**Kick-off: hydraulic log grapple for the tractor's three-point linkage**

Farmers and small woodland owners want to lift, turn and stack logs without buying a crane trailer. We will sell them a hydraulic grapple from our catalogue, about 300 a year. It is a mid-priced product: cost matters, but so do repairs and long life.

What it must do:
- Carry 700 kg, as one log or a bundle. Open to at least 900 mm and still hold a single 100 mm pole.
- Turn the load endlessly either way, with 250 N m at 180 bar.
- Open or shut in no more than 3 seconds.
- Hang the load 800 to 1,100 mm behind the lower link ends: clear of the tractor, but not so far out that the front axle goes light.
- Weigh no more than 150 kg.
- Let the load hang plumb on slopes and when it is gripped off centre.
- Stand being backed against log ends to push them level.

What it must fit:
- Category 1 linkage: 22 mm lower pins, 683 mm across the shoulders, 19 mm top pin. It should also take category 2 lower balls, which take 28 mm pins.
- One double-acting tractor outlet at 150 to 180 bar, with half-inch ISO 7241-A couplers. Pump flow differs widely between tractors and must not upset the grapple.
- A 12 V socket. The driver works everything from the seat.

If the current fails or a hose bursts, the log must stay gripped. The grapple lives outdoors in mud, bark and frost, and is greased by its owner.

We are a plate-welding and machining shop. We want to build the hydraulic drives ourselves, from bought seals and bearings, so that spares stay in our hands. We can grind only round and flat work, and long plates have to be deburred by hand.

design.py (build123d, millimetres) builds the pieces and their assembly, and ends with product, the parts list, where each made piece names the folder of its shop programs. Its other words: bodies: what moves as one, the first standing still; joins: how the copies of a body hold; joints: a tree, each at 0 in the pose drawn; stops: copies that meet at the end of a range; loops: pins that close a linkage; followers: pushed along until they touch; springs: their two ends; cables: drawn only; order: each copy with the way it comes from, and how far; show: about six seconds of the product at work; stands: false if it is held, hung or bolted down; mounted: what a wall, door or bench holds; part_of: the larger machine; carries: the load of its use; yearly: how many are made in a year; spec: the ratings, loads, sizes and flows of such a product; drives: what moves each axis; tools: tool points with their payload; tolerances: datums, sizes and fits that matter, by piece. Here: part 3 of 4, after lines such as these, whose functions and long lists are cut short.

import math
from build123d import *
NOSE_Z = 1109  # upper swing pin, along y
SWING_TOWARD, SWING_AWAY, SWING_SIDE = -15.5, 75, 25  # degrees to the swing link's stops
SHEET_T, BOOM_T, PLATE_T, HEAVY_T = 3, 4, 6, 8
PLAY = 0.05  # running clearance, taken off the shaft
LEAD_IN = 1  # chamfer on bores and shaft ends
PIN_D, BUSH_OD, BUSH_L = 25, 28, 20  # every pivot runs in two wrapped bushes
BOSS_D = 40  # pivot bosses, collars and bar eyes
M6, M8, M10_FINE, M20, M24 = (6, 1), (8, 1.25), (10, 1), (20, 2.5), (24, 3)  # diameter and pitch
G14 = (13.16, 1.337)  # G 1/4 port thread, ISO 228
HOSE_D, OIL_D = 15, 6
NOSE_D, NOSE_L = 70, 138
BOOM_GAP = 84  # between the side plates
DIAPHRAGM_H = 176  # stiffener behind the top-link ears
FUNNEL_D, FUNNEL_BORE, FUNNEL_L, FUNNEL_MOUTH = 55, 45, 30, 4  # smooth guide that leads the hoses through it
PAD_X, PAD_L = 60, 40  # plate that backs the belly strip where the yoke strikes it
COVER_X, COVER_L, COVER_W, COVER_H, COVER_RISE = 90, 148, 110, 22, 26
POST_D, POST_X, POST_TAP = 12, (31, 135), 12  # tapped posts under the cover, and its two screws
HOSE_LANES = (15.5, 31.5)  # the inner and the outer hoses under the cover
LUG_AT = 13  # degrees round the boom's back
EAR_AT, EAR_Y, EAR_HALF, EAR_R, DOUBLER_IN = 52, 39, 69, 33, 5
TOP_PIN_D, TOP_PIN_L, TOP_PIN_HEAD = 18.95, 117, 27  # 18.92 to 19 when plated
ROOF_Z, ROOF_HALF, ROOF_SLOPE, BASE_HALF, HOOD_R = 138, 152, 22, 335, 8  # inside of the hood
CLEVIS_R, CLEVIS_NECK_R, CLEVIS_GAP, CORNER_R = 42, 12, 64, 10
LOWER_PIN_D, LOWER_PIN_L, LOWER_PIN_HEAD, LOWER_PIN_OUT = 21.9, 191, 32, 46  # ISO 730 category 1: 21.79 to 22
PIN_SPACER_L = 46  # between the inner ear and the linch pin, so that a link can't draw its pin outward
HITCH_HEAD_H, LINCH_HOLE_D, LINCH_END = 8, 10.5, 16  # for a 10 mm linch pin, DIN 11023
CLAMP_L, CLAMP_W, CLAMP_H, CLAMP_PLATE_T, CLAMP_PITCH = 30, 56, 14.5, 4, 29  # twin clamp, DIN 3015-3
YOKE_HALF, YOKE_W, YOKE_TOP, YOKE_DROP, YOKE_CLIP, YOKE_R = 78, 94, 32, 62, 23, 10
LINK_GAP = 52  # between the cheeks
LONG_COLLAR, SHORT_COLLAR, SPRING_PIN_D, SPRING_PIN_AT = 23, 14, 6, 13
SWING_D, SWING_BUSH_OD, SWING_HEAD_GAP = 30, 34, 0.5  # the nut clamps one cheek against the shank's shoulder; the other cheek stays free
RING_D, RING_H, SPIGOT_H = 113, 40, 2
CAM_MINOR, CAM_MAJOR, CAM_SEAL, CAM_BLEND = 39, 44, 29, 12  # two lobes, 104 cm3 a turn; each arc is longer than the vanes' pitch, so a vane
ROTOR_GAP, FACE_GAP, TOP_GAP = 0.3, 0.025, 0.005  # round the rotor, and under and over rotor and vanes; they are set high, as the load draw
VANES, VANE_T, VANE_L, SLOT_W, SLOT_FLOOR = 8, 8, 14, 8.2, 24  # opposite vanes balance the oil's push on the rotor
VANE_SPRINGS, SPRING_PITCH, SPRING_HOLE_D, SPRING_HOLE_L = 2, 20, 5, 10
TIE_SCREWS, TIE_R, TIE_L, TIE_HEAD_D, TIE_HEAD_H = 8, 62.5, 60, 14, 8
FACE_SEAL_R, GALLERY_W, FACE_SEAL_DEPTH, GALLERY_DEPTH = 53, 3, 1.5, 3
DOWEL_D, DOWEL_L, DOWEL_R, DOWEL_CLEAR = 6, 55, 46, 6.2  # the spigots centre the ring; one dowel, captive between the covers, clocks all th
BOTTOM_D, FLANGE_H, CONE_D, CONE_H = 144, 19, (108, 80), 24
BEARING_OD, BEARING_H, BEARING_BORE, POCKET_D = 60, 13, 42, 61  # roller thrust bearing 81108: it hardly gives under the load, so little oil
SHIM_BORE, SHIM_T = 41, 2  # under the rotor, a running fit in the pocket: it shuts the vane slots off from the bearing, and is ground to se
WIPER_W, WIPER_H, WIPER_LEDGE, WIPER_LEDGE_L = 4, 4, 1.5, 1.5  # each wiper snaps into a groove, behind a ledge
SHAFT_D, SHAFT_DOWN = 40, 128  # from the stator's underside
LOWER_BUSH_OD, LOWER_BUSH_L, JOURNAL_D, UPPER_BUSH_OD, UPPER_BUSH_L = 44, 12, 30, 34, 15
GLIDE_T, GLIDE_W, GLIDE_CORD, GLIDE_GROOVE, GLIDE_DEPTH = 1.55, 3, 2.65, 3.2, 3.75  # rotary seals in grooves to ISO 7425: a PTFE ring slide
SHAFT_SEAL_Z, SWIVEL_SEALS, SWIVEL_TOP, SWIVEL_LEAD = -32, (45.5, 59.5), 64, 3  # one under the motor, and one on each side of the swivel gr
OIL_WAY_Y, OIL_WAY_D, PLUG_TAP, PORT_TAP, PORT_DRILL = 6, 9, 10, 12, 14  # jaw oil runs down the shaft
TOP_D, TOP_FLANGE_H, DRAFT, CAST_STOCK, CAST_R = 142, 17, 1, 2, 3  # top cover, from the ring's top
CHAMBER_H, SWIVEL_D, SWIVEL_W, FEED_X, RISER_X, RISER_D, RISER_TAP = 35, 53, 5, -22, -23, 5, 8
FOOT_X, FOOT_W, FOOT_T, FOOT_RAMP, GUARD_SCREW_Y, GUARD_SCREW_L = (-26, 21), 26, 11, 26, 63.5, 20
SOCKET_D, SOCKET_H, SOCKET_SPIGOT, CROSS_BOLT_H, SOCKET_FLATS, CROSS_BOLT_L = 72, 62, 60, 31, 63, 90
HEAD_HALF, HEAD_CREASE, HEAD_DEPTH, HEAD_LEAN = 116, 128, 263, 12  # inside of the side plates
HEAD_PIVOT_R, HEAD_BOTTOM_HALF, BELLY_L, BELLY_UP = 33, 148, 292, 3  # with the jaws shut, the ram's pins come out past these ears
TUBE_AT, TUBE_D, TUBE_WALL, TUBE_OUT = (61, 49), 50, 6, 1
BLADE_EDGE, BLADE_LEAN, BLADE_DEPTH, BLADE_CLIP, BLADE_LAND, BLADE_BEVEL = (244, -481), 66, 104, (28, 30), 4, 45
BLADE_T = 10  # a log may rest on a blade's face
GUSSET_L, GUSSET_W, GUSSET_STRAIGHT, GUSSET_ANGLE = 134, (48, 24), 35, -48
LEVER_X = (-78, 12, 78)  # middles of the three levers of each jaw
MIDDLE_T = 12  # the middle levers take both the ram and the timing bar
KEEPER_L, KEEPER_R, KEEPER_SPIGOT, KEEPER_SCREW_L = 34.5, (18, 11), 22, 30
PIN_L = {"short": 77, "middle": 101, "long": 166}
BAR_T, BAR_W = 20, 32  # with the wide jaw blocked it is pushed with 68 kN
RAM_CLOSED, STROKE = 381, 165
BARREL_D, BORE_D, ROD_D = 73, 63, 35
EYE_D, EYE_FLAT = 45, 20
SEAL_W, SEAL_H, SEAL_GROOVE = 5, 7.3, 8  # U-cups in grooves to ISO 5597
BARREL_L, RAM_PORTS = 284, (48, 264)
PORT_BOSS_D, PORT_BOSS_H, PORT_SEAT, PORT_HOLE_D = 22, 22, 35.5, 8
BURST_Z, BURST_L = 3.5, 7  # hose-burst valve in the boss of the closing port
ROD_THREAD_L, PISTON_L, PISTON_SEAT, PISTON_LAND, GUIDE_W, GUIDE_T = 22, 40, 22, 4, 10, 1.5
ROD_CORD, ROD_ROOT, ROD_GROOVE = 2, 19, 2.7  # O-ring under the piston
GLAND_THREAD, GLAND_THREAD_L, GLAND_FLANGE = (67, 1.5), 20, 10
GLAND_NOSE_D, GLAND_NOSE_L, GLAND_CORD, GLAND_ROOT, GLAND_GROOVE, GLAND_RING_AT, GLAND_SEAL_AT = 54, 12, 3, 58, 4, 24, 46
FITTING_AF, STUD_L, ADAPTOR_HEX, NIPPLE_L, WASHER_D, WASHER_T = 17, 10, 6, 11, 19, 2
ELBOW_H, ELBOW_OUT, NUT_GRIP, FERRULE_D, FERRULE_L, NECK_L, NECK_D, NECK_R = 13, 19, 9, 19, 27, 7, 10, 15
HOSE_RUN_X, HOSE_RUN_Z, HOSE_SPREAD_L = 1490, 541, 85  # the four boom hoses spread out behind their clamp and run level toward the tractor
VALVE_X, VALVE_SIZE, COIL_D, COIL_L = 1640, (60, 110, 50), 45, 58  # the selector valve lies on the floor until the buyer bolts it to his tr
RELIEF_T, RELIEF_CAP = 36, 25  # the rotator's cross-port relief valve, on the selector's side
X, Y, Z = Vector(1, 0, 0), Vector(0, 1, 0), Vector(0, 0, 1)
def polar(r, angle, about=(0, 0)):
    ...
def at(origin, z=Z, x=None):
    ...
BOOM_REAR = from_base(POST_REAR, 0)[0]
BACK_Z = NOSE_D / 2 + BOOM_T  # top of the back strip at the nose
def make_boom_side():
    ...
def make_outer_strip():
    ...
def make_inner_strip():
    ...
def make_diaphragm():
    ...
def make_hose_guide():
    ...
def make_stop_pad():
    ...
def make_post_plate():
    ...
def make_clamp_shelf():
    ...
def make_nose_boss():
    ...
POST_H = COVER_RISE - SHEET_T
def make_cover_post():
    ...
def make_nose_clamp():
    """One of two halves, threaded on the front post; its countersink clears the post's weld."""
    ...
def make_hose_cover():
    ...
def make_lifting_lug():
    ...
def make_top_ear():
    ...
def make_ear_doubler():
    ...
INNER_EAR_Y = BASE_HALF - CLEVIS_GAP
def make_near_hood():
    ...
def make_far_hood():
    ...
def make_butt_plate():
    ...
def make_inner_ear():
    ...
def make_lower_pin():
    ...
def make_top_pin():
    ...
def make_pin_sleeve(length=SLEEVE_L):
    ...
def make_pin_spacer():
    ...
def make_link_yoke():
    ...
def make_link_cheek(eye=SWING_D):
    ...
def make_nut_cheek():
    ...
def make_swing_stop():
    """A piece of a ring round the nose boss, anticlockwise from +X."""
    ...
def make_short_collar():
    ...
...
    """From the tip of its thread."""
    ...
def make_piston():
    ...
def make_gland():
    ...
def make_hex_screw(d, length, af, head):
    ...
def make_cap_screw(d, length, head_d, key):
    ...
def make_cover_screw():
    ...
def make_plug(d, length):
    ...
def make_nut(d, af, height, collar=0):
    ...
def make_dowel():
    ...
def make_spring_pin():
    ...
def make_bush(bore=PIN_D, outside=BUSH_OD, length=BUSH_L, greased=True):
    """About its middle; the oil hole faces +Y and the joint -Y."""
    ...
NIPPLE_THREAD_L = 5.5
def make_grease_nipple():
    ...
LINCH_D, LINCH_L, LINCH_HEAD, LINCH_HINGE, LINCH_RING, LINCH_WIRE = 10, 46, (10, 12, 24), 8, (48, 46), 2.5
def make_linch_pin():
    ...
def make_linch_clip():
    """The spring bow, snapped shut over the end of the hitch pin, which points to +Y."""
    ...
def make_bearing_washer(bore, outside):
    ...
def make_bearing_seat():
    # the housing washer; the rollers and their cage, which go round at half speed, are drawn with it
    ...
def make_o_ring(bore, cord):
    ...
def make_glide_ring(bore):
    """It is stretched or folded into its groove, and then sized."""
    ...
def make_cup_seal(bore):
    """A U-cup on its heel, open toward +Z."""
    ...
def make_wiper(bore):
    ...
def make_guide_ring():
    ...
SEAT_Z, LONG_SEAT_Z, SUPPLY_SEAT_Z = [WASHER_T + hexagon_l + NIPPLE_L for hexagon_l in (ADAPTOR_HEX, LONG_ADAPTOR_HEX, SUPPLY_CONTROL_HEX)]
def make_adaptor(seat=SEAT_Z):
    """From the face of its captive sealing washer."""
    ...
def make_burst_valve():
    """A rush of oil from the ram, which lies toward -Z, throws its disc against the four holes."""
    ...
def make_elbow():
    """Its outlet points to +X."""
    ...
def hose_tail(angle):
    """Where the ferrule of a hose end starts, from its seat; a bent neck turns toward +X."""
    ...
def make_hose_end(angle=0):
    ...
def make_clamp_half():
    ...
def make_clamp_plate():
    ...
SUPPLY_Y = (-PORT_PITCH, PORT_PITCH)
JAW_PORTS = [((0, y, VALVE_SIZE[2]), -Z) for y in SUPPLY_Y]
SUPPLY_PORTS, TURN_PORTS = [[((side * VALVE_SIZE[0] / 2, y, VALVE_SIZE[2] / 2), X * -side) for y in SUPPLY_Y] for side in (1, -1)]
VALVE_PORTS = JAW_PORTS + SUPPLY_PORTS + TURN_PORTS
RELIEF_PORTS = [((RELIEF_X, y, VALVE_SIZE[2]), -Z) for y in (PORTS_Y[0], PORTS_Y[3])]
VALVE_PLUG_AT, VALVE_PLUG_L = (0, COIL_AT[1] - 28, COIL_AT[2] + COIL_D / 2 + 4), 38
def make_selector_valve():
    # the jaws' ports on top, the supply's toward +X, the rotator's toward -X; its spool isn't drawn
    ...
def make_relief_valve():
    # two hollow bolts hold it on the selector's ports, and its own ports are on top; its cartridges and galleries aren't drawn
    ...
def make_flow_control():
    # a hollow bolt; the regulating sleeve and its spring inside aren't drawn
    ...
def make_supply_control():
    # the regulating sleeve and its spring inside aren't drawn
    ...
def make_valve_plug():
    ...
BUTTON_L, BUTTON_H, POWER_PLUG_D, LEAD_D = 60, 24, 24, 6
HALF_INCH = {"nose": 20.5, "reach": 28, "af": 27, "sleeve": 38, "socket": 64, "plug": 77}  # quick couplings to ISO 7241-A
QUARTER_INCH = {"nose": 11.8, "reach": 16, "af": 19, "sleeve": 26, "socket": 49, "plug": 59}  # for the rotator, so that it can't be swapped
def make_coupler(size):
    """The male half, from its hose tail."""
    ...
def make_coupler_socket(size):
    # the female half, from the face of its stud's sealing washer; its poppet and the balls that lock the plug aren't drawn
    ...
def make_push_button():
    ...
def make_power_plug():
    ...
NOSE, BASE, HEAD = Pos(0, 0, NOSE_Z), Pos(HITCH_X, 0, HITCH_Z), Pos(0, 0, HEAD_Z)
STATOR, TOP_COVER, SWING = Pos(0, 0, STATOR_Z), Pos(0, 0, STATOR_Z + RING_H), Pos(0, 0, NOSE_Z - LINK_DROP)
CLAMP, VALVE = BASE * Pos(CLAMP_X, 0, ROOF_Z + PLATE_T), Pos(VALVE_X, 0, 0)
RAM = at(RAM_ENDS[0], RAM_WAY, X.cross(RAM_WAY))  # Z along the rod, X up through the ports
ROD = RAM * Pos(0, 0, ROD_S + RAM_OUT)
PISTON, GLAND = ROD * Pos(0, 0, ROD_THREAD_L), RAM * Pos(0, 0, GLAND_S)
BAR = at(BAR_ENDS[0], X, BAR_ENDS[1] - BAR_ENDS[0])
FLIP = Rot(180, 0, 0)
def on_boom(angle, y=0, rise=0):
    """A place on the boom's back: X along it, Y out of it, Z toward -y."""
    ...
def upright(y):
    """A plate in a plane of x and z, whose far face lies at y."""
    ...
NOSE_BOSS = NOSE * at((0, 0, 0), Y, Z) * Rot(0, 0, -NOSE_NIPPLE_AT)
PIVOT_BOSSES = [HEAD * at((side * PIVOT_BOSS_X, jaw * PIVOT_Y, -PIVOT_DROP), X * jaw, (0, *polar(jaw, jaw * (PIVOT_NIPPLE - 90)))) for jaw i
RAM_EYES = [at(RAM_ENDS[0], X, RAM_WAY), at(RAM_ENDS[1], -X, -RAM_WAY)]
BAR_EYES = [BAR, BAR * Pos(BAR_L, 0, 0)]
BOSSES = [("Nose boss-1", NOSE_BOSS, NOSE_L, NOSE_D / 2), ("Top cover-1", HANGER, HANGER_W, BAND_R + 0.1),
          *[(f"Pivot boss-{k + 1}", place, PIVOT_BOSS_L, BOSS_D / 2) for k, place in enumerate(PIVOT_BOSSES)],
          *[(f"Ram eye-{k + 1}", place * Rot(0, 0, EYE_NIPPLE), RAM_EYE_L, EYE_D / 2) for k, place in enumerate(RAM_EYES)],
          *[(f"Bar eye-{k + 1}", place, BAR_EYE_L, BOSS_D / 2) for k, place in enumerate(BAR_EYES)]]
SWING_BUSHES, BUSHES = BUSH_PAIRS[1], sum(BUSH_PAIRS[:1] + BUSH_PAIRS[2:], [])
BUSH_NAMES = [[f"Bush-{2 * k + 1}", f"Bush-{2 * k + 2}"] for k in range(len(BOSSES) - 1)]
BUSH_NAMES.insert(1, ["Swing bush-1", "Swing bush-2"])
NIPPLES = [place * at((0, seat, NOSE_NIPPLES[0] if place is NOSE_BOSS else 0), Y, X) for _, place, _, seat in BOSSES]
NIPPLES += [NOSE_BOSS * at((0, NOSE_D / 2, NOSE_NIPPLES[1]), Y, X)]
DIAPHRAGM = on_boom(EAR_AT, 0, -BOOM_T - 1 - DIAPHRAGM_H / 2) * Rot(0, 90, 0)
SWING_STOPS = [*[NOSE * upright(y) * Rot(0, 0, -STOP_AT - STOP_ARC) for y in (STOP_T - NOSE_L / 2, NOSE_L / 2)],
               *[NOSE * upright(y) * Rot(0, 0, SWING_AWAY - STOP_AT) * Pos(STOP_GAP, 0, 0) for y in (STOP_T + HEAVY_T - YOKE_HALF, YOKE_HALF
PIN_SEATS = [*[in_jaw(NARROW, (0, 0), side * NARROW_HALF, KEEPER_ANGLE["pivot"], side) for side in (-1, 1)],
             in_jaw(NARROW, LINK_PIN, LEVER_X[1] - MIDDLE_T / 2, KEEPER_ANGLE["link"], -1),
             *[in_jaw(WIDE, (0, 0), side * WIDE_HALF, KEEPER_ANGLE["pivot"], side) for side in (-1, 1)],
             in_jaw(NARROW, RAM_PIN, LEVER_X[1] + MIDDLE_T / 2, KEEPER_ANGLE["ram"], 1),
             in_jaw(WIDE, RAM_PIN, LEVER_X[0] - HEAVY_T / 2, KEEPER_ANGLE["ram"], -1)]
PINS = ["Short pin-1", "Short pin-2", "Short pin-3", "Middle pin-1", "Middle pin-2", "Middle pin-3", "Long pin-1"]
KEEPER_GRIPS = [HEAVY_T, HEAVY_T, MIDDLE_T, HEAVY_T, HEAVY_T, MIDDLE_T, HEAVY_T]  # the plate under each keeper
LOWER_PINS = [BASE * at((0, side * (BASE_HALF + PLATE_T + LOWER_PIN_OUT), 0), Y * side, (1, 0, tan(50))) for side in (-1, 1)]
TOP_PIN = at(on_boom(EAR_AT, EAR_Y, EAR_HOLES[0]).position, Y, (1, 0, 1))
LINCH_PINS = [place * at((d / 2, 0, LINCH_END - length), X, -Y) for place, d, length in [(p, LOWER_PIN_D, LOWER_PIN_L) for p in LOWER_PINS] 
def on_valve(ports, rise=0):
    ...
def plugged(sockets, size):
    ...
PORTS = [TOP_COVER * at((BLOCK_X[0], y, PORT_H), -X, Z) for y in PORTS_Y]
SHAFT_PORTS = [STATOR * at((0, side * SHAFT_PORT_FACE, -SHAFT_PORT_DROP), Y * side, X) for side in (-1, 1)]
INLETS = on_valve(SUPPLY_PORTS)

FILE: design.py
SEATS, SHAFT_SEATS = [port * Pos(0, 0, SEAT_Z) for port in PORTS], [port * Pos(0, 0, LONG_SEAT_Z) for port in SHAFT_PORTS]
JAW_SOCKETS, TURN_SOCKETS = on_valve(JAW_PORTS), on_valve(RELIEF_PORTS)
JAW_PLUGS, TURN_PLUGS = plugged(JAW_SOCKETS, HALF_INCH), plugged(TURN_SOCKETS, QUARTER_INCH)
ELBOWS = [RAM * at((PORT_SEAT + PORT_BOSS_H, 0, s), X, Z * way) for s, way in zip(RAM_PORTS, (-1, 1))]
STRAIGHT_ENDS = SEATS + on_valve(SUPPLY_PORTS, SUPPLY_SEAT_Z) + [elbow * at((ELBOW_OUT, 0, ELBOW_H), X, Z) for elbow in ELBOWS]
BENT_ENDS, HOSE_BEND = [SHAFT_SEATS[0] * Rot(0, 0, 255), SHAFT_SEATS[1] * Rot(0, 0, 50)], 45  # bent ends lead the jaw hoses down past the cross bolt; the far one leans toward the tractor, which widens its loop
SUPPLY_LOOP = (VALVE_X + 240, -270)  # the two supply hoses lie in a loop on the floor
COUPLERS = [at((VALVE_X + 190, 2 * SUPPLY_LOOP[1] - y, HALF_INCH["af"] / 2), -X, Y) for y in SUPPLY_Y]
BUTTON, POWER_PLUG = Pos(VALVE_X, -360, BUTTON_H / 2), at((VALVE_X, -490, POWER_PLUG_D / 2), -Y, X)

if __name__ == "__main__":
    side_plate, inner_ear, top_ear, doubler, post = make_boom_side(), make_inner_ear(), make_top_ear(), make_ear_doubler(), make_cover_post()
    lower_pin, sleeve, pin_spacer, swing_stop, nose_clamp = make_lower_pin(), make_pin_sleeve(), make_pin_spacer(), make_swing_stop(), make_nose_clamp()
    head_side, side_rib, apron_rib, pivot_boss = make_head_side(), make_side_rib(), make_apron_rib(), make_pivot_boss()
    vane, spring, pressed_spring = make_vane(), make_vane_spring(), make_pressed_vane_spring()
    tine, ram_lever, gusset, short_spacer, long_spacer = make_jaw_tine(), make_ram_lever(), make_jaw_gusset(), make_short_spacer(), make_long_spacer()
    short_pin, middle_pin, keeper, bar_eye, ram_eye, port_boss = make_short_pin(), make_middle_pin(), make_pin_keeper(), make_bar_eye(), make_ram_eye(), make_port_boss()
    bush, nipple, linch_pin, linch_clip, clamp_half, clamp_plate = make_bush(), make_grease_nipple(), make_linch_pin(), make_linch_clip(), make_clamp_half(), make_clamp_plate()
    keeper_screw, lock_nut, cover_screw = make_hex_screw(M8[0], KEEPER_SCREW_L, 13, 5.3), make_nut(M8[0], 13, 6.8, 9.2), make_cover_screw()
    tie_screw, guard_screw = make_cap_screw(M8[0], TIE_L, 13, 6), make_cap_screw(M6[0], GUARD_SCREW_L, 10, 5)
    face_seal, piston_seal = make_o_ring(2 * FACE_SEAL_R - 2, 2), make_cup_seal(BORE_D - 2 * SEAL_W)
    swivel_seal, swivel_cord = make_glide_ring(SHAFT_D - 2 * GLIDE_T), make_o_ring(SWIVEL_ROOT, GLIDE_CORD)
    adaptor, long_adaptor, elbow, hose_end, bent_end = make_adaptor(), make_adaptor(LONG_SEAT_Z), make_elbow(), make_hose_end(), make_hose_end(HOSE_BEND)
    coupler, jaw_socket, turn_plug, turn_socket = make_coupler(HALF_INCH), make_coupler_socket(HALF_INCH), make_coupler(QUARTER_INCH), make_coupler_socket(QUARTER_INCH)
    swing_bush, flow_control, supply_control = make_bush(SWING_D, SWING_BUSH_OD), make_flow_control(), make_supply_control()
    jaws, sides = (NARROW, WIDE), (-1, 1)
    clamp_top = 2 * CLAMP_PLATE_T + 4 * CLAMP_H

    def across(jaw, x, t=HEAVY_T):
        return in_jaw(jaw, x=x - jaw * t / 2)

    def springs(tip):
        return [STATOR * Rot(0, 0, a) * at((SLOT_FLOOR, 0, z), X) for a, t in zip(VANE_ANGLES, VANE_TIPS) if t == tip for z in SPRING_ROWS]

    def blade_place(jaw):
        return in_jaw(jaw, BLADE_EDGE, angle=BLADE_LEAN) * at((0, -BLADE_T / 2, 0), Y, Z)

    def gusset_place(jaw, side):
        return in_jaw(jaw, TUBE_AT, side * (JAW_HALF[jaw] - HEAVY_T), GUSSET_ANGLE, side) * at((TUBE_D / 2, -PLATE_T / 2, 0), Y, X)

    assembly = Compound(children=[
        BASE * make_butt_plate(),  # Butt plate-1
        BASE * Rot(0, 0, -90) * make_near_hood(),  # Near hood-1
        BASE * Rot(0, 0, 90) * make_far_hood(),  # Far hood-1
        *[BASE * upright(y) * inner_ear for y in (PLATE_T - INNER_EAR_Y, INNER_EAR_Y)],  # Inner ear
        *[NOSE * upright(y) * side_plate for y in (-BOOM_GAP / 2, BOOM_GAP / 2 + BOOM_T)],  # Boom side
        DIAPHRAGM * make_diaphragm(),  # Diaphragm-1
        DIAPHRAGM * Pos(0, 0, BOOM_T / 2) * make_hose_guide(),  # Hose guide-1
        NOSE * Pos(PAD_X, 0, -NOSE_D / 2) * make_stop_pad(),  # Stop pad-1
        BASE * make_post_plate(),  # Post plate-1
        CLAMP * Pos(0, 0, -PLATE_T) * make_clamp_shelf(),  # Clamp shelf-1
        NOSE_BOSS * make_nose_boss(),  # Nose boss-1
        NOSE * make_inner_strip(),  # Inner strip-1
        NOSE * make_outer_strip(),  # Outer strip-1
        *[on_boom(EAR_AT, y) * top_ear for y in (PLATE_T - EAR_Y, EAR_Y)],  # Top ear
        *[on_boom(EAR_AT, y) * doubler for y in (2 * PLATE_T - EAR_Y, EAR_Y - PLATE_T)],  # Ear doubler
        on_boom(LUG_AT) * Rot(0, 90, 0) * make_lifting_lug(),  # Lifting lug-1
        *[NOSE * Pos(x, 0, BACK_Z) * post for x in POST_X],  # Cover post
        *[NOSE * Pos(POST_X[0], 0, BACK_Z + k * POST_H) * Rot(180 * k, 0, 0) * nose_clamp for k in (0, 1)],  # Nose clamp
        NOSE * Pos(COVER_X, 0, BACK_Z + POST_H) * Rot(0, 0, 90) * make_hose_cover(),  # Hose cover-1
        *[NOSE * Pos(x, 0, BACK_Z + COVER_RISE) * cover_screw for x in POST_X],  # Cover screw
        *[CLAMP * Pos(0, 0, z) * clamp_plate for z in (0, clamp_top - CLAMP_PLATE_T)],  # Clamp plate
        *[CLAMP * Pos(0, 0, CLAMP_PLATE_T + (k + k % 2) * CLAMP_H) * Rot(180 * (k % 2), 0, 0) * clamp_half for k in range(4)],  # Clamp half
        CLAMP * Pos(0, 0, clamp_top) * make_hex_screw(M8[0], 90, 13, 5.3),  # Clamp bolt-1
        *[place * lower_pin for place in LOWER_PINS],  # Lower pin
        *[BASE * upright(side * (BASE_HALF - CLEVIS_GAP / 2)) * sleeve for side in sides],  # Pin sleeve
        *[BASE * upright(side * (INNER_EAR_Y - PLATE_T - PIN_SPACER_L / 2)) * pin_spacer for side in sides],  # Pin spacer
        TOP_PIN * make_top_pin(),  # Top pin-1
        *[place * linch_pin for place in LINCH_PINS],  # Linch pin

        *[place * linch_clip for place in LINCH_PINS],  # Linch pin clip
        NOSE * Rot(0, 0, 90) * make_link_yoke(),  # Link yoke-1
        SWING * at((-LINK_GAP / 2 - HEAVY_T, 0, 0), X, Y) * make_link_cheek(),  # Link cheek-1
        SWING * at((LINK_GAP / 2, 0, 0), X, Y) * make_nut_cheek(),  # Nut cheek-1
        *[place * swing_stop for place in SWING_STOPS],  # Swing stop
        NOSE * upright(-YOKE_HALF) * make_long_collar(),  # Long collar-1
        NOSE * at((0, YOKE_HALF, 0), Y) * make_short_collar(),  # Short collar-1
        NOSE * at((0, -YOKE_HALF - LONG_COLLAR - LEAD_IN, 0), Y, X) * make_nose_pin(),  # Nose pin-1
        NOSE * at((-BOSS_D / 2, -YOKE_HALF - SPRING_PIN_AT, 0), -X) * make_spring_pin(),  # Spring pin-1
        SWING * at((LINK_GAP / 2 - SWING_SHANK_L, 0, 0), -X, Z) * make_swing_bolt(),  # Swing bolt-1
        SWING * at((LINK_GAP / 2 + HEAVY_T, 0, 0), X, Y) * make_nut(M24[0], 36, 21.5, 28.7),  # Swing nut-1
        STATOR * make_bottom_cover(),  # Bottom cover-1
        STATOR * make_stator_ring(),  # Stator ring-1
        TOP_COVER * make_top_cover(),  # Top cover-1
        STATOR * make_rotor_shaft(),  # Rotor shaft-1
        *[STATOR * Rot(0, 0, a) * Pos(tip - VANE_L, 0, 0) * vane for a, tip in zip(VANE_ANGLES, VANE_TIPS)],  # Vane
        *[place * spring for place in springs(CAM_MAJOR)],  # Vane spring
        *[place * pressed_spring for place in springs(CAM_MINOR)],  # Pressed vane spring
        STATOR * Pos(0, 0, FACE_GAP - SHIM_T) * make_bearing_shim(),  # Bearing shim-1
        STATOR * Pos(0, 0, BEARING_FLOOR) * make_bearing_seat(),  # Thrust bearing housing washer-1
        STATOR * Pos(0, 0, BEARING_FLOOR + BEARING_H) * FLIP * make_bearing_washer(SHAFT_D, BEARING_OD - 0.2),  # Thrust bearing shaft washer-1
        STATOR * Pos(0, 0, LOWER_BUSH_Z + LOWER_BUSH_L / 2) * make_bush(SHAFT_D, LOWER_BUSH_OD, LOWER_BUSH_L, False),  # Lower shaft bush-1
        TOP_COVER * Pos(0, 0, UPPER_BUSH_Z - UPPER_BUSH_L / 2) * make_bush(JOURNAL_D, UPPER_BUSH_OD, UPPER_BUSH_L, False),  # Upper shaft bush-1
        STATOR * Pos(0, 0, SHAFT_SEAL_Z) * make_glide_ring(SHAFT_D - PLAY),  # Shaft seal-1
        STATOR * Pos(0, 0, SHAFT_SEAL_Z) * make_o_ring(SHAFT_SEAL_ROOT - 5, GLIDE_CORD),  # Shaft O-ring-1
        STATOR * Pos(0, 0, SHAFT_WIPER_Z + WIPER_H) * FLIP * make_wiper(SHAFT_D),  # Shaft wiper-1
        *[STATOR * Pos(0, 0, z) * face_seal for z in (-FACE_SEAL_DEPTH / 2, RING_H + FACE_SEAL_DEPTH / 2)],  # Housing O-ring
        *[STATOR * Pos(0, 0, z) * swivel_seal for z in SWIVEL_SEALS],  # Swivel seal
        *[STATOR * Pos(0, 0, z) * swivel_cord for z in SWIVEL_SEALS],  # Swivel O-ring
        STATOR * Pos(0, DOWEL_R, (RING_H - DOWEL_L) / 2) * make_dowel(),  # Dowel-1
        STATOR * Pos(0, -OIL_WAY_Y, SHAFT_UP) * make_plug(M10_FINE[0], PLUG_TAP - 2),  # Shaft plug-1
        TOP_COVER * Pos(RISER_X, PORTS_Y[1], 0.3) * FLIP * make_plug(M6[0], 6),  # Cover plug-1
        *[STATOR * Pos(*tie, TIE_HEAD_H - FLANGE_H) * FLIP * tie_screw for tie in TIES],  # Tie screw
        TOP_COVER * make_loop_guard(),  # Loop guard-1
        *[TOP_COVER * Pos(0, side * GUARD_SCREW_Y, TOP_FLANGE_H + FOOT_T) * guard_screw for side in sides],  # Guard screw
        *[HEAD * Rot(0, 0, a) * head_side for a in (180, 0)],  # Head side
        HEAD * Rot(0, 0, 90) * make_head_top(),  # Head top-1
        HEAD * Pos(0, 0, BELLY_UP - HEAD_DEPTH) * make_belly_plate(),  # Belly plate-1
        *[place * pivot_boss for place in PIVOT_BOSSES],  # Pivot boss
        HEAD * make_shaft_socket(),  # Shaft socket-1
        *[HEAD * Rot(0, 0, a) * upright(HEAVY_T / 2) * side_rib for a in (180, 0)],  # Side rib
        *[HEAD * Rot(0, 0, a) * upright(HEAVY_T / 2) * apron_rib for a in (-90, 90)],  # Apron rib
        HEAD * at((0, -SOCKET_FLATS / 2, CROSS_BOLT_H), -Y, X) * make_hex_screw(M20[0], CROSS_BOLT_L, 30, 12.5),  # Cross bolt-1
        HEAD * at((0, SOCKET_FLATS / 2, CROSS_BOLT_H), Y, X) * make_nut(M20[0], 30, 18, 24),  # Cross nut-1
        *[across(jaw, side * (JAW_HALF[jaw] - HEAVY_T / 2)) * tine for jaw in jaws for side in sides],  # Jaw tine
        *[place * ram_lever for place in [across(NARROW, LEVER_X[0])] + [across(WIDE, x) for x in LEVER_X[::2]]],  # Ram lever
        across(WIDE, LEVER_X[1], MIDDLE_T) * make_middle_lever(),  # Middle lever-1
        across(NARROW, LEVER_X[1], MIDDLE_T) * make_twin_lever(),  # Twin lever-1
        across(NARROW, LEVER_X[2]) * make_link_lever(),  # Link lever-1
        in_jaw(NARROW, TUBE_AT) * make_narrow_jaw_tube(),  # Narrow jaw tube-1
        in_jaw(WIDE, TUBE_AT) * make_wide_jaw_tube(),  # Wide jaw tube-1
        blade_place(NARROW) * make_narrow_jaw_blade(),  # Narrow jaw blade-1
        blade_place(WIDE) * make_wide_jaw_blade(),  # Wide jaw blade-1
        *[gusset_place(jaw, side) * gusset for jaw in jaws for side in sides],  # Jaw gusset
        *[in_jaw(NARROW, x=side * SPACER_X, way=side) * short_spacer for side in sides],  # Short spacer
        *[in_jaw(WIDE, x=side * SPACER_X, way=side) * long_spacer for side in sides],  # Long spacer
        *[seat * short_pin for seat in PIN_SEATS[:3]],  # Short pin
        *[seat * middle_pin for seat in PIN_SEATS[3:6]],  # Middle pin
        PIN_SEATS[6] * make_long_pin(),  # Long pin-1
        *[seat * keeper for seat in PIN_SEATS],  # Pin keeper
        *[seat * Pos(KEEPER_L, 0, PLATE_T) * keeper_screw for seat in PIN_SEATS],  # Keeper screw
        *[place * FLIP * lock_nut for place in [seat * Pos(KEEPER_L, 0, -t) for seat, t in zip(PIN_SEATS, KEEPER_GRIPS)] + [CLAMP * Pos(0, 0, -PLATE_T)]],  # Lock nut
        BAR * Pos(0, 0, -BAR_T / 2) * make_timing_bar(),  # Timing bar-1
        *[place * bar_eye for place in BAR_EYES],  # Bar eye
        *[place * ram_eye for place in RAM_EYES],  # Ram eye
        RAM * Pos(0, 0, EYE_FLAT) * make_ram_base(),  # Ram base-1
        RAM * Pos(0, 0, BARREL_S) * make_ram_barrel(),  # Ram barrel-1
        *[RAM * at((PORT_SEAT, 0, s), X) * port_boss for s in RAM_PORTS],  # Port boss
        RAM * at((PORT_SEAT + BURST_Z, 0, RAM_PORTS[0]), X) * make_burst_valve(),  # Hose-burst valve-1
        GLAND * make_gland(),  # Gland-1
        GLAND * Pos(0, 0, GLAND_RING_AT) * make_o_ring(GLAND_ROOT, GLAND_CORD),  # Gland O-ring-1
        GLAND * Pos(0, 0, GLAND_SEAL_AT + SEAL_GROOVE) * FLIP * make_cup_seal(ROD_D),  # Rod seal-1
        GLAND * Pos(0, 0, ROD_WIPER_Z) * make_wiper(ROD_D),  # Rod wiper-1
        ROD * make_piston_rod(),  # Piston rod-1
        PISTON * make_piston(),  # Piston-1
        *[PISTON * place * piston_seal for place in (Pos(0, 0, CUP_GROOVES[0] + SEAL_GROOVE) * FLIP, Pos(0, 0, CUP_GROOVES[1]))],  # Piston seal
        PISTON * Pos(0, 0, PISTON_L / 2) * make_guide_ring(),  # Guide ring-1
        PISTON * Pos(0, 0, PISTON_L / 2) * make_o_ring(ROD_ROOT, ROD_CORD),  # Piston O-ring-1
        PISTON * FLIP * make_nut(M20[0], 30, 18),  # Piston nut-1
        *[place * bush for place in BUSHES],  # Bush
        *[place * swing_bush for place in SWING_BUSHES],  # Swing bush
        *[place * nipple for place in NIPPLES],  # Grease nipple
        *[port * adaptor for port in PORTS],  # Adaptor
        *[port * long_adaptor for port in SHAFT_PORTS],  # Long adaptor
        *[place * elbow for place in ELBOWS],  # Elbow
        *[place * hose_end for place in STRAIGHT_ENDS],  # Hose end
        *[place * bent_end for place in BENT_ENDS],  # Bent hose end
        VALVE * make_selector_valve(),  # Selector valve-1
        VALVE * Pos(VALVE_PLUG_AT) * make_valve_plug(),  # Valve plug-1
        VALVE * make_relief_valve(),  # Relief valve-1
        *[place * flow_control for place in on_valve(TURN_PORTS, RELIEF_T)],  # Flow control
        *[port * supply_control for port in INLETS],  # Supply flow control
        *[place * jaw_socket for place in JAW_SOCKETS],  # Jaw socket
        *[place * coupler for place in JAW_PLUGS],  # Jaw plug
        *[place * turn_socket for place in TURN_SOCKETS],  # Rotator socket
        *[place * turn_plug for place in TURN_PLUGS],  # Rotator plug
        *[place * coupler for place in COUPLERS],  # Coupler
        BUTTON * make_push_button(),  # Push button-1
        POWER_PLUG * make_power_plug(),  # Power plug-1
    ])


# ================================================================ Product
def xyz(v):
    return [round(c, 3) for c in (v.position if isinstance(v, Location) else Vector(v))]


def copies(name, *numbers):
    return [f"{name}-{k}" for k in numbers]


def span(name, first, last):
    return copies(name, *range(first, last + 1))


S355, S235, WEAR, ALLOY, IRON = "structural steel S355", "mild steel S235", "wear steel 450 HB", "alloy steel 42CrMo4", "ductile iron"  # the alloy bar is bought quenched and tempered
BOOM_PAINT, GRAPPLE_PAINT, ROTATOR_PAINT, RAM_PAINT = "#cfccd2 paint", "#9d9d9d paint", "#8f8b86 paint", "#d8d3cc paint"
MADE = [
    (S355, BOOM_PAINT, ["Boom side", "Outer strip", "Inner strip", "Diaphragm", "Post plate", "Clamp shelf", "Nose boss", "Cover post", "Top ear", "Ear doubler", "Butt plate", "Inner ear",
                        "Near hood", "Far hood", "Lifting lug", "Hose cover", "Link cheek", "Long collar", "Short collar", "Nut cheek", "Swing stop", "Stop pad", "Hose guide"]),
    (S235, BOOM_PAINT, ["Link yoke"]),  # the softer plate takes its tight bends
    ("steel C45", "zinc steel", ["Lower pin", "Top pin", "Pin sleeve", "Pin spacer"]),
    (ALLOY, "zinc steel", ["Nose pin", "Swing bolt", "Short pin", "Middle pin", "Long pin"]),
    (S355, "zinc steel", ["Pin keeper"]),
    (IRON, ROTATOR_PAINT, ["Top cover", "Bottom cover"]),
    ("cast steel", ROTATOR_PAINT, ["Loop guard"]),
    (WEAR, ROTATOR_PAINT, ["Stator ring"]),  # with no cam grinder, the cam is finished in steel that comes hardened, so no quench can warp or scale it
    (ALLOY, "chrome", ["Rotor shaft", "Piston rod"]),
    ("tool steel O1", "ground steel", ["Vane"]),
    ("spring steel", "oiled spring steel", ["Vane spring", "Pressed vane spring"]),
    ("steel C45", "ground steel", ["Bearing shim"]),
    (S355, GRAPPLE_PAINT, ["Head side", "Head top", "Belly plate", "Pivot boss", "Shaft socket", "Ram lever", "Twin lever", "Link lever"]),
    (WEAR, GRAPPLE_PAINT, ["Jaw tine", "Narrow jaw tube", "Wide jaw tube"]),
    (WEAR, GRAPPLE_PAINT, ["Narrow jaw blade", "Wide jaw blade"]),
    (S355, GRAPPLE_PAINT, ["Jaw gusset", "Short spacer", "Long spacer", "Timing bar", "Bar eye", "Middle lever", "Side rib", "Apron rib"]),
    (S355, RAM_PAINT, ["Ram barrel", "Ram base", "Ram eye", "Port boss"]),
    (IRON, RAM_PAINT, ["Gland"]),
    (IRON, "bright steel", ["Piston"]),
    ("PA12", "black plastic", ["Nose clamp"]),
]
pieces = {name: {"folder": name.lower().replace(" ", "_"), "material": material, "finish": finish} for material, finish, names in MADE for name in names}


def thread(male, size, start, end):
    return {"male": male, "d": size[0], "pitch": size[1], "from": xyz(start), "to": xyz(end)}


pieces["Ram barrel"]["threads"] = [thread(False, GLAND_THREAD, (0, 0, BARREL_L), (0, 0, BARREL_L - GLAND_THREAD_L))]
pieces["Gland"]["threads"] = [thread(True, GLAND_THREAD, (0, 0, GLAND_L - GLAND_THREAD_L), (0, 0, GLAND_L - RELIEF_W))]


def bought(name, material, finish, grams, *threads):
    return {"bought": name, "material": material, "finish": finish, "grams": grams, **({"threads": list(threads)} if threads else {})}


THRUST, LINCH, SELECTOR = "single-direction cylindrical roller thrust bearing 81108, 43 kN", "linch pin 10 x 46 with spring clip", "6/2 hydraulic selector valve, spring return, G 1/4, 250 bar, with 12 V 30 W solenoid coil"
JAW_COUPLING, TURN_COUPLING = [f"quick coupling ISO 7241-A, {size} inch: socket with G 1/4 stud, and plug crimped on its hose" for size in ("1/2", "1/4")]
GREASED, OILED = "mild steel strip with sintered bronze and POM lining", "mild steel strip with sintered bronze and PTFE lining"
SWIVEL_NUT, STUD = thread(False, G14, (0, 0, -NUT_GRIP), (0, 0, 0)), thread(True, G14, (0, 0, -STUD_L), (0, 0, 0))
pieces |= {
    "Cover screw": {"bought": "ISO7380 M6x12"},
    "Guard screw": {"bought": "ISO4762 M6x20"},
    "Tie screw": {"bought": "ISO4762 M8x60"},
    "Keeper screw": {"bought": "ISO4017 M8x30"},
    "Clamp bolt": {"bought": "ISO4017 M8x90"},
    "Cross bolt": {"bought": "ISO4017 M20x90"},
    "Lock nut": {"bought": "ISO7040 M8"},
    "Cross nut": {"bought": "ISO7040 M20"},
    "Swing nut": {"bought": "ISO7040 M24"},
    "Piston nut": {"bought": "ISO4032 M20"},
    "Cover plug": {"bought": "ISO4026 M6x6"},
    "Dowel": {"bought": "ISO2338 6x55"},
    "Shaft plug": bought("hexagon socket pipe plug DIN 906, M10 x 1 taper, with thread sealant", "steel", "zinc steel", 4, thread(True, M10_FINE, (0, 0, 2 - PLUG_TAP), (0, 0, 0))),
    "Housing O-ring": bought("O-ring 104 x 2, NBR 90", "rubber NBR", "black rubber", 1.3),
    "Swivel seal": bought("glide ring of a double-acting rotary seal for a 40 bore, bronze-filled PTFE, 300 bar", "PTFE", "brown plastic", 1.7) | {"flexible": True},
    "Swivel O-ring": bought("O-ring 32.5 x 2.65, NBR 70", "rubber NBR", "black rubber", 0.7),
    "Shaft O-ring": bought("O-ring 42.5 x 2.65, NBR 70", "rubber NBR", "black rubber", 0.9),
    "Gland O-ring": bought("O-ring 58 x 3, NBR 90", "rubber NBR", "black rubber", 1.7),
    "Piston O-ring": bought("O-ring 19 x 2, NBR 90", "rubber NBR", "black rubber", 0.3),
    "Shaft seal": bought("glide ring of a double-acting rotary seal for a 40 shaft, bronze-filled PTFE, 300 bar", "PTFE", "brown plastic", 1.8) | {"flexible": True},
    "Rod seal": bought("hydraulic rod seal 35 x 45 x 7.3, polyurethane u-cup, 400 bar", "polyurethane rubber", "blue rubber", 4.4),
    "Piston seal": bought("hydraulic piston seal 53 x 63 x 7.3, polyurethane u-cup, 400 bar", "polyurethane rubber", "blue rubber", 6.5),
    "Shaft wiper": bought("wiper seal 40 x 48 x 4/7, NBR", "rubber NBR", "black rubber", 2.5),
    "Rod wiper": bought("wiper seal 35 x 43 x 4/7, NBR", "rubber NBR", "black rubber", 2.2),
    "Guide ring": bought("split piston guide strip 63 x 60 x 9.8", "PTFE", "brown plastic", 6) | {"flexible": True},
    "Bush": bought("wrapped plain bearing bush 25 x 28 x 20 with oil hole, for grease, ISO 3547", GREASED, "tin-plated steel", 18.7),
    "Swing bush": bought("wrapped plain bearing bush 30 x 34 x 20 with oil hole, for grease, ISO 3547", GREASED, "tin-plated steel", 30),
    "Lower shaft bush": bought("wrapped plain bearing bush 40 x 44 x 12, ISO 3547", OILED, "tin-plated steel", 24),
    "Upper shaft bush": bought("wrapped plain bearing bush 30 x 34 x 15, ISO 3547", OILED, "tin-plated steel", 23),
    "Grease nipple": bought("cone grease nipple M6 x 1, DIN 71412", "zinc steel", "zinc steel", 3.1, thread(True, M6, (0, 0, -NIPPLE_THREAD_L), (0, 0, 0))),
    "Spring pin": bought("slotted spring pin ISO 8752 6 x 40, heavy duty, 26.04 kN", "spring steel", "oiled spring steel", 5.3),
    "Linch pin": bought(LINCH, "mild steel", "zinc steel", 48),
    "Linch pin clip": bought(LINCH, "spring steel", "zinc steel", 6) | {"flexible": True},
    "Thrust bearing housing washer": bought(THRUST, "bearing steel 100Cr6", "ground steel", 78),
    "Thrust bearing shaft washer": bought(THRUST, "bearing steel 100Cr6", "ground steel", 42),
    "Adaptor": bought("hydraulic adaptor G 1/4 male to G 1/4 male, with captive sealing washer", "steel", "zinc steel", 31,
                      STUD, thread(True, G14, (0, 0, SEAT_Z), (0, 0, SEAT_Z - NUT_GRIP - 1))),
    "Long adaptor": bought("extended hydraulic adaptor G 1/4 male to G 1/4 male, with captive sealing washer", "steel", "zinc steel", 62,
                           STUD, thread(True, G14, (0, 0, LONG_SEAT_Z), (0, 0, LONG_SEAT_Z - NUT_GRIP - 1))),
    "Hose-burst valve": bought("hose-burst valve insert G 1/4, 350 bar, shuts at 29 L/min", "steel", "blackened steel", 7, thread(True, G14, (0, 0, 0), (0, 0, BURST_L))),
    "Elbow": bought("adjustable hydraulic elbow G 1/4 male to G 1/4 male, with lock nut and seal", "steel", "zinc steel", 43,
                    thread(True, G14, (0, 0, -NIPPLE_L), (0, 0, 0)), thread(True, G14, (ELBOW_OUT, 0, ELBOW_H), (ELBOW_OUT - NUT_GRIP - 1, 0, ELBOW_H))),
    "Hose end": bought("crimped hose end DN6, straight, G 1/4 swivel nut", "steel", "zinc steel", 45, SWIVEL_NUT),
    "Bent hose end": bought("crimped hose end DN6, 45 degrees, G 1/4 swivel nut", "steel", "zinc steel", 52, SWIVEL_NUT),
    "Coupler": bought("male quick coupler ISO 7241-A, 1/2 inch (size 3), crimped on its hose", "steel", "zinc steel", 150),
    "Jaw socket": bought(JAW_COUPLING, "steel", "zinc steel", 270, STUD),
    "Jaw plug": bought(JAW_COUPLING, "steel", "zinc steel", 150),
    "Rotator socket": bought(TURN_COUPLING, "steel", "zinc steel", 110, STUD),
    "Rotator plug": bought(TURN_COUPLING, "steel", "zinc steel", 70),
    "Clamp half": bought("twin hose clamp half DIN 3015-3, 2 x 15", "PP", "#14801e plastic", 12),
    "Clamp plate": bought("twin hose clamp plate DIN 3015-3", "steel", "zinc steel", 45),
    "Selector valve": bought(SELECTOR, "cast iron", "dark grey paint", 2400, *[thread(False, G14, start, Vector(start) + way * PORT_TAP) for start, way in VALVE_PORTS]),
    "Relief valve": bought("dual cross-port relief valve for banjo mounting, G 1/4, 20 L/min, set to 190 bar", "steel", "zinc steel", 1400,
                           *[thread(False, G14, start, Vector(start) + way * PORT_TAP) for start, way in RELIEF_PORTS]),
    "Flow control": bought("banjo bolt G 1/4 with pressure-compensated flow control, 4 L/min in and free return, with captive sealing washer", "steel", "zinc steel", 60,
                           thread(True, G14, (0, 0, -RELIEF_T - STUD_L), (0, 0, 4 - RELIEF_T))),
    "Supply flow control": bought("in-line pressure-compensated flow control G 1/4 male to G 1/4 male, 315 bar, 15 L/min in and free return, with captive sealing washer", "steel", "zinc steel", 105,
                                  STUD, thread(True, G14, (0, 0, SUPPLY_SEAT_Z), (0, 0, SUPPLY_SEAT_Z - NUT_GRIP - 1))),
    "Valve plug": bought("valve plug DIN 43650 A, 12 V, with suppressor diode", "PA6", "black plastic", 25),
    "Push button": bought("momentary push button switch 12 V 10 A, in a housing for the tractor's lever", "PA6", "black plastic", 40),
    "Power plug": bought("12 V vehicle plug with 5 A fuse", "PA6", "black plastic", 25),
}


def pinned(*numbers):
    """Grapple pins with their keepers, screws and nuts."""
    return [name for k in numbers for name in (PINS[k - 1], f"Pin keeper-{k}", f"Keeper screw-{k}", f"Lock nut-{k}")]


def bushed(*numbers):
    """The bushes and nipples of these bosses."""
    return [name for k in numbers for name in (*BUSH_NAMES[k - 1], f"Grease nipple-{k}")]


JAW_PARTS = {
    NARROW: dict(tube="Narrow jaw tube-1", blade="Narrow jaw blade-1", levers=["Ram lever-1", "Twin lever-1", "Link lever-1"], tines=span("Jaw tine", 1, 2), gussets=span("Jaw gusset", 1, 2), spacers=span("Short spacer", 1, 2)),
    WIDE: dict(tube="Wide jaw tube-1", blade="Wide jaw blade-1", levers=["Ram lever-2", "Middle lever-1", "Ram lever-3"], tines=span("Jaw tine", 3, 4), gussets=span("Jaw gusset", 3, 4), spacers=span("Long spacer", 1, 2)),
}
JAW = {jaw: [p["tube"], p["blade"], *p["levers"], *p["tines"], *p["gussets"], *p["spacers"]] for jaw, p in JAW_PARTS.items()}
RIBS = span("Side rib", 1, 2) + span("Apron rib", 1, 2)
HEAD_FRAME = ["Head top-1", "Belly plate-1", "Shaft socket-1", *RIBS, *span("Head side", 1, 2), *span("Pivot boss", 1, 4), *bushed(3, 4, 5, 6)]
BEARING = ["Thrust bearing housing washer-1", "Thrust bearing shaft washer-1"]
VANE_SPRING_NAMES = [span(name, VANE_SPRINGS * n + 1, VANE_SPRINGS * (n + 1)) for name, n in
                     [("Vane spring" if tip == CAM_MAJOR else "Pressed vane spring", VANE_TIPS[:k].count(tip)) for k, tip in enumerate(VANE_TIPS)]]
HITCH_PINS = {"near hitch pin": "Lower pin-1", "far hitch pin": "Lower pin-2", "top hitch pin": "Top pin-1"}
bodies = {
    "boom": [],  # it also takes the sleeves and spacers, which are loose on their pins, and the valves, couplers and lead, which lie on the floor
    "swing link": ["Link yoke-1", "Link cheek-1", "Nut cheek-1", *span("Swing stop", 3, 4), "Long collar-1", "Short collar-1", "Nose pin-1", "Spring pin-1", "Swing bolt-1", "Swing nut-1"],
    "rotator": ["Top cover-1", "Stator ring-1", "Bottom cover-1", BEARING[0], "Lower shaft bush-1", "Upper shaft bush-1", "Shaft seal-1", "Shaft O-ring-1", "Shaft wiper-1", *span("Housing O-ring", 1, 2), "Dowel-1", "Cover plug-1",
                *span("Tie screw", 1, TIE_SCREWS), "Loop guard-1", *span("Guard screw", 1, 2), *bushed(2), *span("Adaptor", 1, 4), *span("Hose end", 1, 4)],
    "head": ["Rotor shaft-1", "Bearing shim-1", BEARING[1], *span("Swivel seal", 1, 2), *span("Swivel O-ring", 1, 2), "Shaft plug-1", *sum(VANE_SPRING_NAMES, []), *HEAD_FRAME, "Cross bolt-1", "Cross nut-1", *span("Long adaptor", 1, 2), *span("Bent hose end", 1, 2)],
    **{f"vane {k + 1}": [f"Vane-{k + 1}"] for k in range(VANES)},
    "narrow jaw": JAW[NARROW] + pinned(1, 2, 3, 6),
    "wide jaw": JAW[WIDE] + pinned(4, 5, 7),
    "ram barrel": ["Ram barrel-1", "Ram base-1", "Ram eye-1", *bushed(7), *span("Port boss", 1, 2), "Hose-burst valve-1", "Gland-1", "Gland O-ring-1", "Rod seal-1", "Rod wiper-1", *span("Elbow", 1, 2), *span("Hose end", 7, 8)],
    "ram rod": ["Piston rod-1", "Ram eye-2", *bushed(8), "Piston-1", *span("Piston seal", 1, 2), "Guide ring-1", "Piston O-ring-1", "Piston nut-1"],
    "timing bar": ["Timing bar-1", *span("Bar eye", 1, 2), *bushed(9, 10)],
    **{name: [pin, f"Linch pin-{k}", f"Linch pin clip-{k}"] for k, (name, pin) in enumerate(HITCH_PINS.items(), 1)},
}

# MAG welds, as (piece, what it is welded to): fillets, 8 mm all round the timing bar's ends, and groove welds at the ram's base and eyes
HOODS, SIDES = ["Near hood-1", "Far hood-1"], span("Boom side", 1, 2)
WELDS = [
    ("Butt plate-1", HOODS + SIDES + span("Inner ear", 1, 2)), *[(hood, [f"Inner ear-{k}", f"Boom side-{k}"]) for k, hood in enumerate(HOODS, 1)],
    *[(name, SIDES) for name in ("Post plate-1", "Clamp shelf-1", "Nose boss-1", "Stop pad-1")], ("Diaphragm-1", SIDES + ["Hose guide-1"]), ("Nose boss-1", span("Swing stop", 1, 2)),
    *[(strip, SIDES + HOODS + ["Nose boss-1"]) for strip in ("Inner strip-1", "Outer strip-1")],
    ("Outer strip-1", [*span("Top ear", 1, 2), "Lifting lug-1", *span("Cover post", 1, 2)]), *[(f"Top ear-{k}", [f"Ear doubler-{k}"]) for k in (1, 2)],
    ("Link yoke-1", ["Link cheek-1", "Nut cheek-1", *span("Swing stop", 3, 4), "Long collar-1", "Short collar-1"]),
    *[(f"Head side-{k}", ["Head top-1", "Belly plate-1", f"Side rib-{k}", *copies("Pivot boss", k, k + 2)]) for k in (1, 2)], ("Head top-1", ["Shaft socket-1", *RIBS]), ("Shaft socket-1", RIBS),
    *[(p["tube"], p["levers"] + p["tines"] + p["gussets"]) for p in JAW_PARTS.values()],
    *[(p["tines"][k], [p["blade"], p["gussets"][k], p["spacers"][k]]) for p in JAW_PARTS.values() for k in (0, 1)],
    *[(pin, [f"Pin keeper-{k}"]) for k, pin in enumerate(PINS, 1)], ("Timing bar-1", span("Bar eye", 1, 2)),
    ("Ram base-1", ["Ram eye-1"]), ("Ram barrel-1", ["Ram base-1", *span("Port boss", 1, 2)]), ("Piston rod-1", ["Ram eye-2"]),
]
joins = [[a, b, "weld"] for a, others in WELDS for b in others]
joins += [[name, boss[0], "press"] for boss, pair in zip(BOSSES, BUSH_NAMES) for name in pair]
joins += [["Spring pin-1", "Long collar-1", "press"], ["Dowel-1", "Bottom cover-1", "press"], ["Lower shaft bush-1", "Bottom cover-1", "press"], ["Upper shaft bush-1", "Top cover-1", "press"]]
joins += [["Valve plug-1", "Selector valve-1", "press"]]  # it is pushed onto the blades, but its own centre screw holds it
THREAD_LOCKED = [("Cover plug-1", "Top cover-1"), ("Shaft plug-1", "Rotor shaft-1"), ("Piston nut-1", "Piston rod-1"), ("Gland-1", "Ram barrel-1"),
                 *[pair for k in (1, 2) for pair in ((f"Cover screw-{k}", f"Cover post-{k}"), (f"Guard screw-{k}", "Top cover-1"))]]
joins += [[*pair, "glue"] for pair in THREAD_LOCKED]  # medium thread lock, which also seals the plugs
joins += [[BEARING[0], "Bottom cover-1", "rests"]]  # the hanging load presses it on the pocket's floor
joins += [[f"Linch pin-{k}", pin, "clamp"] for k, pin in enumerate(HITCH_PINS.values(), 1)]  # it is loose in its hole, and its bow, sprung over the pin's end, keeps it in

JAW_RANGE = {NARROW: [-9, 97], WIDE: [-8, 101]}
LINCH_INSIDE = LINCH_END + LINCH_HEAD[1] / 2

LOWER_FLOAT = [-LOWER_PIN_OUT, LOWER_PIN_L - LINCH_INSIDE - LOWER_PIN_OUT - CLEVIS_GAP - 2 * PLATE_T - PIN_SPACER_L]  # inward while no link's ball is under its head; outward until the linch pin meets the spacer
TOP_FLOAT = [0, TOP_PIN_L - LINCH_INSIDE - 2 * EAR_Y]
joints = [
    {"name": "upper swing", "type": "hinge", "on": "boom", "moves": "swing link", "at": xyz(NOSE), "axis": xyz(Y), "range": [SWING_TOWARD, SWING_AWAY], "holds_by": "load"},
    {"name": "lower swing", "type": "hinge", "on": "swing link", "moves": "rotator", "at": xyz(SWING), "axis": xyz(X), "range": [-SWING_SIDE, SWING_SIDE], "holds_by": "load"},
    {"name": "rotator", "type": "hinge", "on": "rotator", "moves": "head", "at": xyz(STATOR), "axis": xyz(Z)},
    *[{"name": f"vane {k + 1}", "type": "slide", "on": "head", "moves": f"vane {k + 1}", "at": xyz(STATOR * Pos(*polar(tip - VANE_L / 2, a), RING_H / 2)), "axis": xyz(polar(1, a)), "range": [CAM_MINOR - tip, CAM_MAJOR - tip]}
      for k, (a, tip) in enumerate(zip(VANE_ANGLES, VANE_TIPS))],
    {"name": "narrow jaw", "type": "hinge", "on": "head", "moves": "narrow jaw", "at": xyz(in_jaw(NARROW)), "axis": xyz(X), "range": JAW_RANGE[NARROW]},
    {"name": "wide jaw", "type": "hinge", "on": "head", "moves": "wide jaw", "at": xyz(in_jaw(WIDE)), "axis": xyz(-X), "range": JAW_RANGE[WIDE]},
    {"name": "ram pivot", "type": "hinge", "on": "narrow jaw", "moves": "ram barrel", "at": xyz(RAM), "axis": xyz(X)},
    {"name": "ram", "type": "slide", "on": "ram barrel", "moves": "ram rod", "at": xyz(GLAND), "axis": [*RAM_WAY], "range": [-RAM_OUT, STROKE - RAM_OUT]},
    {"name": "bar pivot", "type": "hinge", "on": "narrow jaw", "moves": "timing bar", "at": xyz(BAR), "axis": xyz(X)},
    # A hitch pin also turns in its holes, and pulls right out once its linch pin is off
    *[{"name": name, "type": "slide", "on": "boom", "moves": name, "at": xyz(place * Pos(0, 0, -CLEVIS_GAP)), "axis": xyz(place.z_axis.direction), "range": travel}
      for name, place, travel in zip(HITCH_PINS, [*LOWER_PINS, TOP_PIN], [LOWER_FLOAT, LOWER_FLOAT, TOP_FLOAT])],
]
stops = [
    {"joint": "upper swing", "at": SWING_TOWARD, "between": ["Link yoke-1", "Inner strip-1"]},
    {"joint": "upper swing", "at": SWING_AWAY, "between": ["Swing stop-3", "Swing stop-1"]},
    *[{"joint": "lower swing", "at": side * SWING_SIDE, "between": ["Link yoke-1", "Top cover-1"]} for side in (1, -1)],
    {"joint": "ram", "at": -RAM_OUT, "between": ["Piston rod-1", "Ram base-1"]},
    {"joint": "ram", "at": STROKE - RAM_OUT, "between": ["Piston-1", "Gland-1"]},
]
loops = [{"between": ["ram rod", "wide jaw"], "at": xyz(RAM_ENDS[1]), "axis": xyz(X)}, {"between": ["timing bar", "wide jaw"], "at": xyz(BAR_ENDS[1]), "axis": xyz(X)}]
followers = [{"joint": f"vane {k + 1}", "between": [f"Vane-{k + 1}", "Stator ring-1"], "toward": 1} for k in range(VANES)]
springs = [{"copy": name, "from": ["head", xyz(STATOR * Pos(*polar(SLOT_FLOOR, a), z))], "to": [f"vane {k + 1}", xyz(STATOR * Pos(*polar(SLOT_FLOOR + spring_length(tip), a), z))]}
           for k, (a, tip) in enumerate(zip(VANE_ANGLES, VANE_TIPS)) for name, z in zip(VANE_SPRING_NAMES[k], SPRING_ROWS)]


def via(body, point, way):
    return [body, xyz(point), xyz(Vector(way).normalized())]


def ferrule(body, end, angle=0, arriving=False):
    """Where a hose leaves the ferrule of this hose end."""
    tip = end * hose_tail(angle) * Pos(0, 0, FERRULE_L)
    return via(body, tip, tip.z_axis.direction * (-1 if arriving else 1))


def boom_hose(k):
    """From a port of the rotator round the nose, through the clamp under the cover, down inside the boom and through the clamp at its foot to a plug at the valve."""
    side, outer, y = math.copysign(1, PORTS_Y[k]), k in (0, 3), PORTS_Y[k]
    lane, level = side * HOSE_LANES[outer], NOSE_Z + BACK_Z + POST_H / 2
    bundle, plug = -1 if outer else 1, (TURN_PLUGS if outer else JAW_PLUGS)[side > 0].position
    clamp = (CLAMP * Pos(0, side * CLAMP_PITCH / 2, CLAMP_PLATE_T + (2 + bundle) * CLAMP_H)).position

    def inside(angle, depth):
        place = on_boom(angle, side * 8.5, bundle * 8.5 - depth)
        return via("boom", place, place.x_axis.direction)

    return [ferrule("rotator", STRAIGHT_ENDS[k]), via("rotator", (-134, y, 975), (-0.6, 0, 0.8)), via("swing link", (-166, (y + lane) / 2, 1060), Z), via("boom", (-60, lane, level), X),
            via("boom", (45, lane, level), X), via("boom", (190, lane, NOSE_Z + (-12 if outer else 10)), (1, 0, -0.2)), inside(20, 62), inside(EAR_AT, BOOM_T + 1 + DIAPHRAGM_H / 2),
            via("boom", (885 + 10 * bundle, clamp.Y, 635 + 7 * bundle), (0.55, 0, -0.83)), via("boom", (BOOM_REAR - 8, clamp.Y, clamp.Z), X), via("boom", clamp + X * CLAMP_L / 2, X),
            via("boom", (clamp.X + CLAMP_L / 2 + HOSE_SPREAD_L, y, HOSE_RUN_Z), X), via("boom", (HOSE_RUN_X, y, HOSE_RUN_Z), X),
            via("boom", (plug.X, plug.Y, HOSE_RUN_Z + HOSE_RUN_X - plug.X), -Z), via("boom", plug, -Z)]


def supply_hose(k):
    x, y = SUPPLY_LOOP
    loop = [via("boom", (*polar(SUPPLY_Y[k] - y, angle, (x, y)), HALF_INCH["af"] / 2), polar(1, angle - 90)) for angle in (90, 0, -90)]
    return [ferrule("boom", STRAIGHT_ENDS[4 + k]), *loop, via("boom", COUPLERS[k], -X)]


# Oil: one double-acting circuit of the tractor, 150 to 180 bar, comes through two couplers and hoses of about 1,200 mm to the selector valve.
#   A flow control in each supply port lets in 15 L/min at most, whatever the tractor gives, so that the oil that leaves the ram as the jaws open can't shut its hose-burst valve.
#   The valves stay on the tractor; the four boom hoses part from them at quick couplings.
#   Coil off: through a 4 L/min flow control and past the cross-port relief valve, the two outer boom hoses feed the vane motor. The ram is shut off, so a slipped button or lost current leaves the log gripped.
#   Coil on: the two inner boom hoses, the rotator's swivel and the two jaw hoses feed the ram. If a closing line bursts, the valve in the ram's port shuts.
#   The tractor's spool valve sets direction and stops both drives. Its relief valve limits the supply; the cross-port relief limits the motor, when a log drives it, to 190 bar. There are no brakes, encoders or sensors.
# Current: 12 V from the tractor, 2.5 A: plug with 5 A fuse, two-core lead of 1 mm2, push button in the live core, valve plug, coil.
# Hoses: compact two-wire DN6 for 400 bar, which bends to a radius of 45. The boom hoses are clamped at both ends of the boom; at its foot they use both tiers of the clamp
HOSE = {"d": HOSE_D, "finish": "#e4e2e6 rubber"}
PLUG_MOUTH = VALVE * Pos(VALVE_PLUG_AT) * Pos(0, -VALVE_PLUG_L, 14)
cables = [
    *[HOSE | {"through": boom_hose(k)} for k in range(4)],
    # 360 long: its wide loop keeps the hose's least radius while the barrel moves 74 outward
    HOSE | {"through": [ferrule("head", BENT_ENDS[0], HOSE_BEND), via("head", (-14, -145, 782), -Y), via("head", (-16, -235, 794), -Y), via("ram barrel", (-26, -297, 738), (-0.15, 0, -1)),
                        ferrule("ram barrel", STRAIGHT_ENDS[6], arriving=True)]},
    # 270 long: its slanted loop keeps the hose's least radius, and clears the head's apron when the barrel draws back as the jaws shut
    HOSE | {"through": [ferrule("head", BENT_ENDS[1], HOSE_BEND), via("head", (41, 161, 767), (0, 0.85, -0.53)), via("head", (14, 200, 716), (-0.68, 0, -0.74)), via("ram barrel", (-20, 175, 686), (-0.5, -0.8, -0.3)),
                        ferrule("ram barrel", STRAIGHT_ENDS[7], arriving=True)]},
    *[HOSE | {"through": supply_hose(k)} for k in range(2)],
    {"d": LEAD_D, "finish": "black rubber", "through": [via("boom", PLUG_MOUTH, -Y), via("boom", BUTTON * Pos(0, BUTTON_L / 2, 0), -Y)]},
    {"d": LEAD_D, "finish": "black rubber", "through": [via("boom", BUTTON * Pos(0, -BUTTON_L / 2, 0), -Y), via("boom", POWER_PLUG, -Y)]},
]


def put(names, way=None, travel=0, **more):
    """A step: way is a direction, or a place whose Z is the direction."""
    step = {"put": [names] if isinstance(names, str) else names, **more}
    if way is not None:
        step |= {"from": [round(c, 6) for c in (way.z_axis.direction if isinstance(way, Location) else Vector(way).normalized())], "travel": travel}
    return step


def group(name, *steps):
    return {"group": name, "steps": list(steps)}


def bush_steps(*numbers):
    return [step for k in numbers for step in (put(BUSH_NAMES[k - 1][0], BOSSES[k - 1][1] * FLIP, BUSH_L + 2), put(BUSH_NAMES[k - 1][1], BOSSES[k - 1][1], BUSH_L + 2), put(f"Grease nipple-{k}", NIPPLES[k - 1], 8))]


def port_steps(*numbers):
    return [put(f"Adaptor-{k}", PORTS[k - 1], STUD_L + 5) for k in numbers]


def jaw_groups(name, jaw):
    """Tube and levers are a weldment of their own: their ram and link holes are reamed in line before the tines go on and cover the reamer's way."""
    p = JAW_PARTS[jaw]
    return [group(f"{name} levers", put(p["tube"]), put(p["levers"][1], X, 200), put(p["levers"][0], -X, 120), put(p["levers"][2], X, 120)),
            group(name, put(f"@{name} levers"), put(p["tines"][0], -X, 30), put(p["tines"][1], X, 30), put(p["spacers"], -Y * jaw, 80), put(p["gussets"], Y * jaw, 200), put(p["blade"], -Z, 120))]


def pin_steps(k, **way):
    seat = PIN_SEATS[k - 1]
    pin = put(f"@pin {k}", **way) if way else put(f"@pin {k}", seat, max(PIN_L.values()) + 5)
    screw, nut = f"Keeper screw-{k}", f"Lock nut-{k}"
    if k <= 2:  # beside the head there is room for the nut only before its screw
        return [pin, put(nut, seat.x_axis.direction, 60), put(screw, seat, KEEPER_SCREW_L + 2)]
    return [pin, put(screw, seat, KEEPER_SCREW_L + 2), put(nut, seat * FLIP, 18)]


EAR_OUT = on_boom(EAR_AT).y_axis.direction
order = [
    # Base and boom, welded in a jig and painted
    put("Butt plate-1"), put("Near hood-1", (0, -1, 1), 400), put("Far hood-1", (0, 1, 1), 400), put(span("Inner ear", 1, 2), X, 200),
    put("Boom side-1", X, 1100), put("Diaphragm-1", Y, 100), put("Hose guide-1", DIAPHRAGM, FUNNEL_L), put("Stop pad-1", Y, 100), put("Boom side-2", X, 1100),
    put("Post plate-1", X, 130), put("Clamp shelf-1", X, 60), put("Nose boss-1", -X, 60),
    put("Inner strip-1", -X, 900), put("Outer strip-1", Z, 700), put(span("Top ear", 1, 2), EAR_OUT, 30), put(span("Ear doubler", 1, 2), EAR_OUT, 110), put("Lifting lug-1", Z, 30), put(span("Cover post", 1, 2), Z, 30),
    put(span("Swing stop", 1, 2), -Z, 20), *bush_steps(1), put(f"Grease nipple-{len(NIPPLES)}", NIPPLES[-1], 8),
    # The other weldments
    group("swing link", put("Link yoke-1"), put(["Link cheek-1", "Nut cheek-1"], -Z, 40), put(span("Swing stop", 3, 4), X, 30), put("Long collar-1", -Y, 20), put("Short collar-1", Y, 20)),
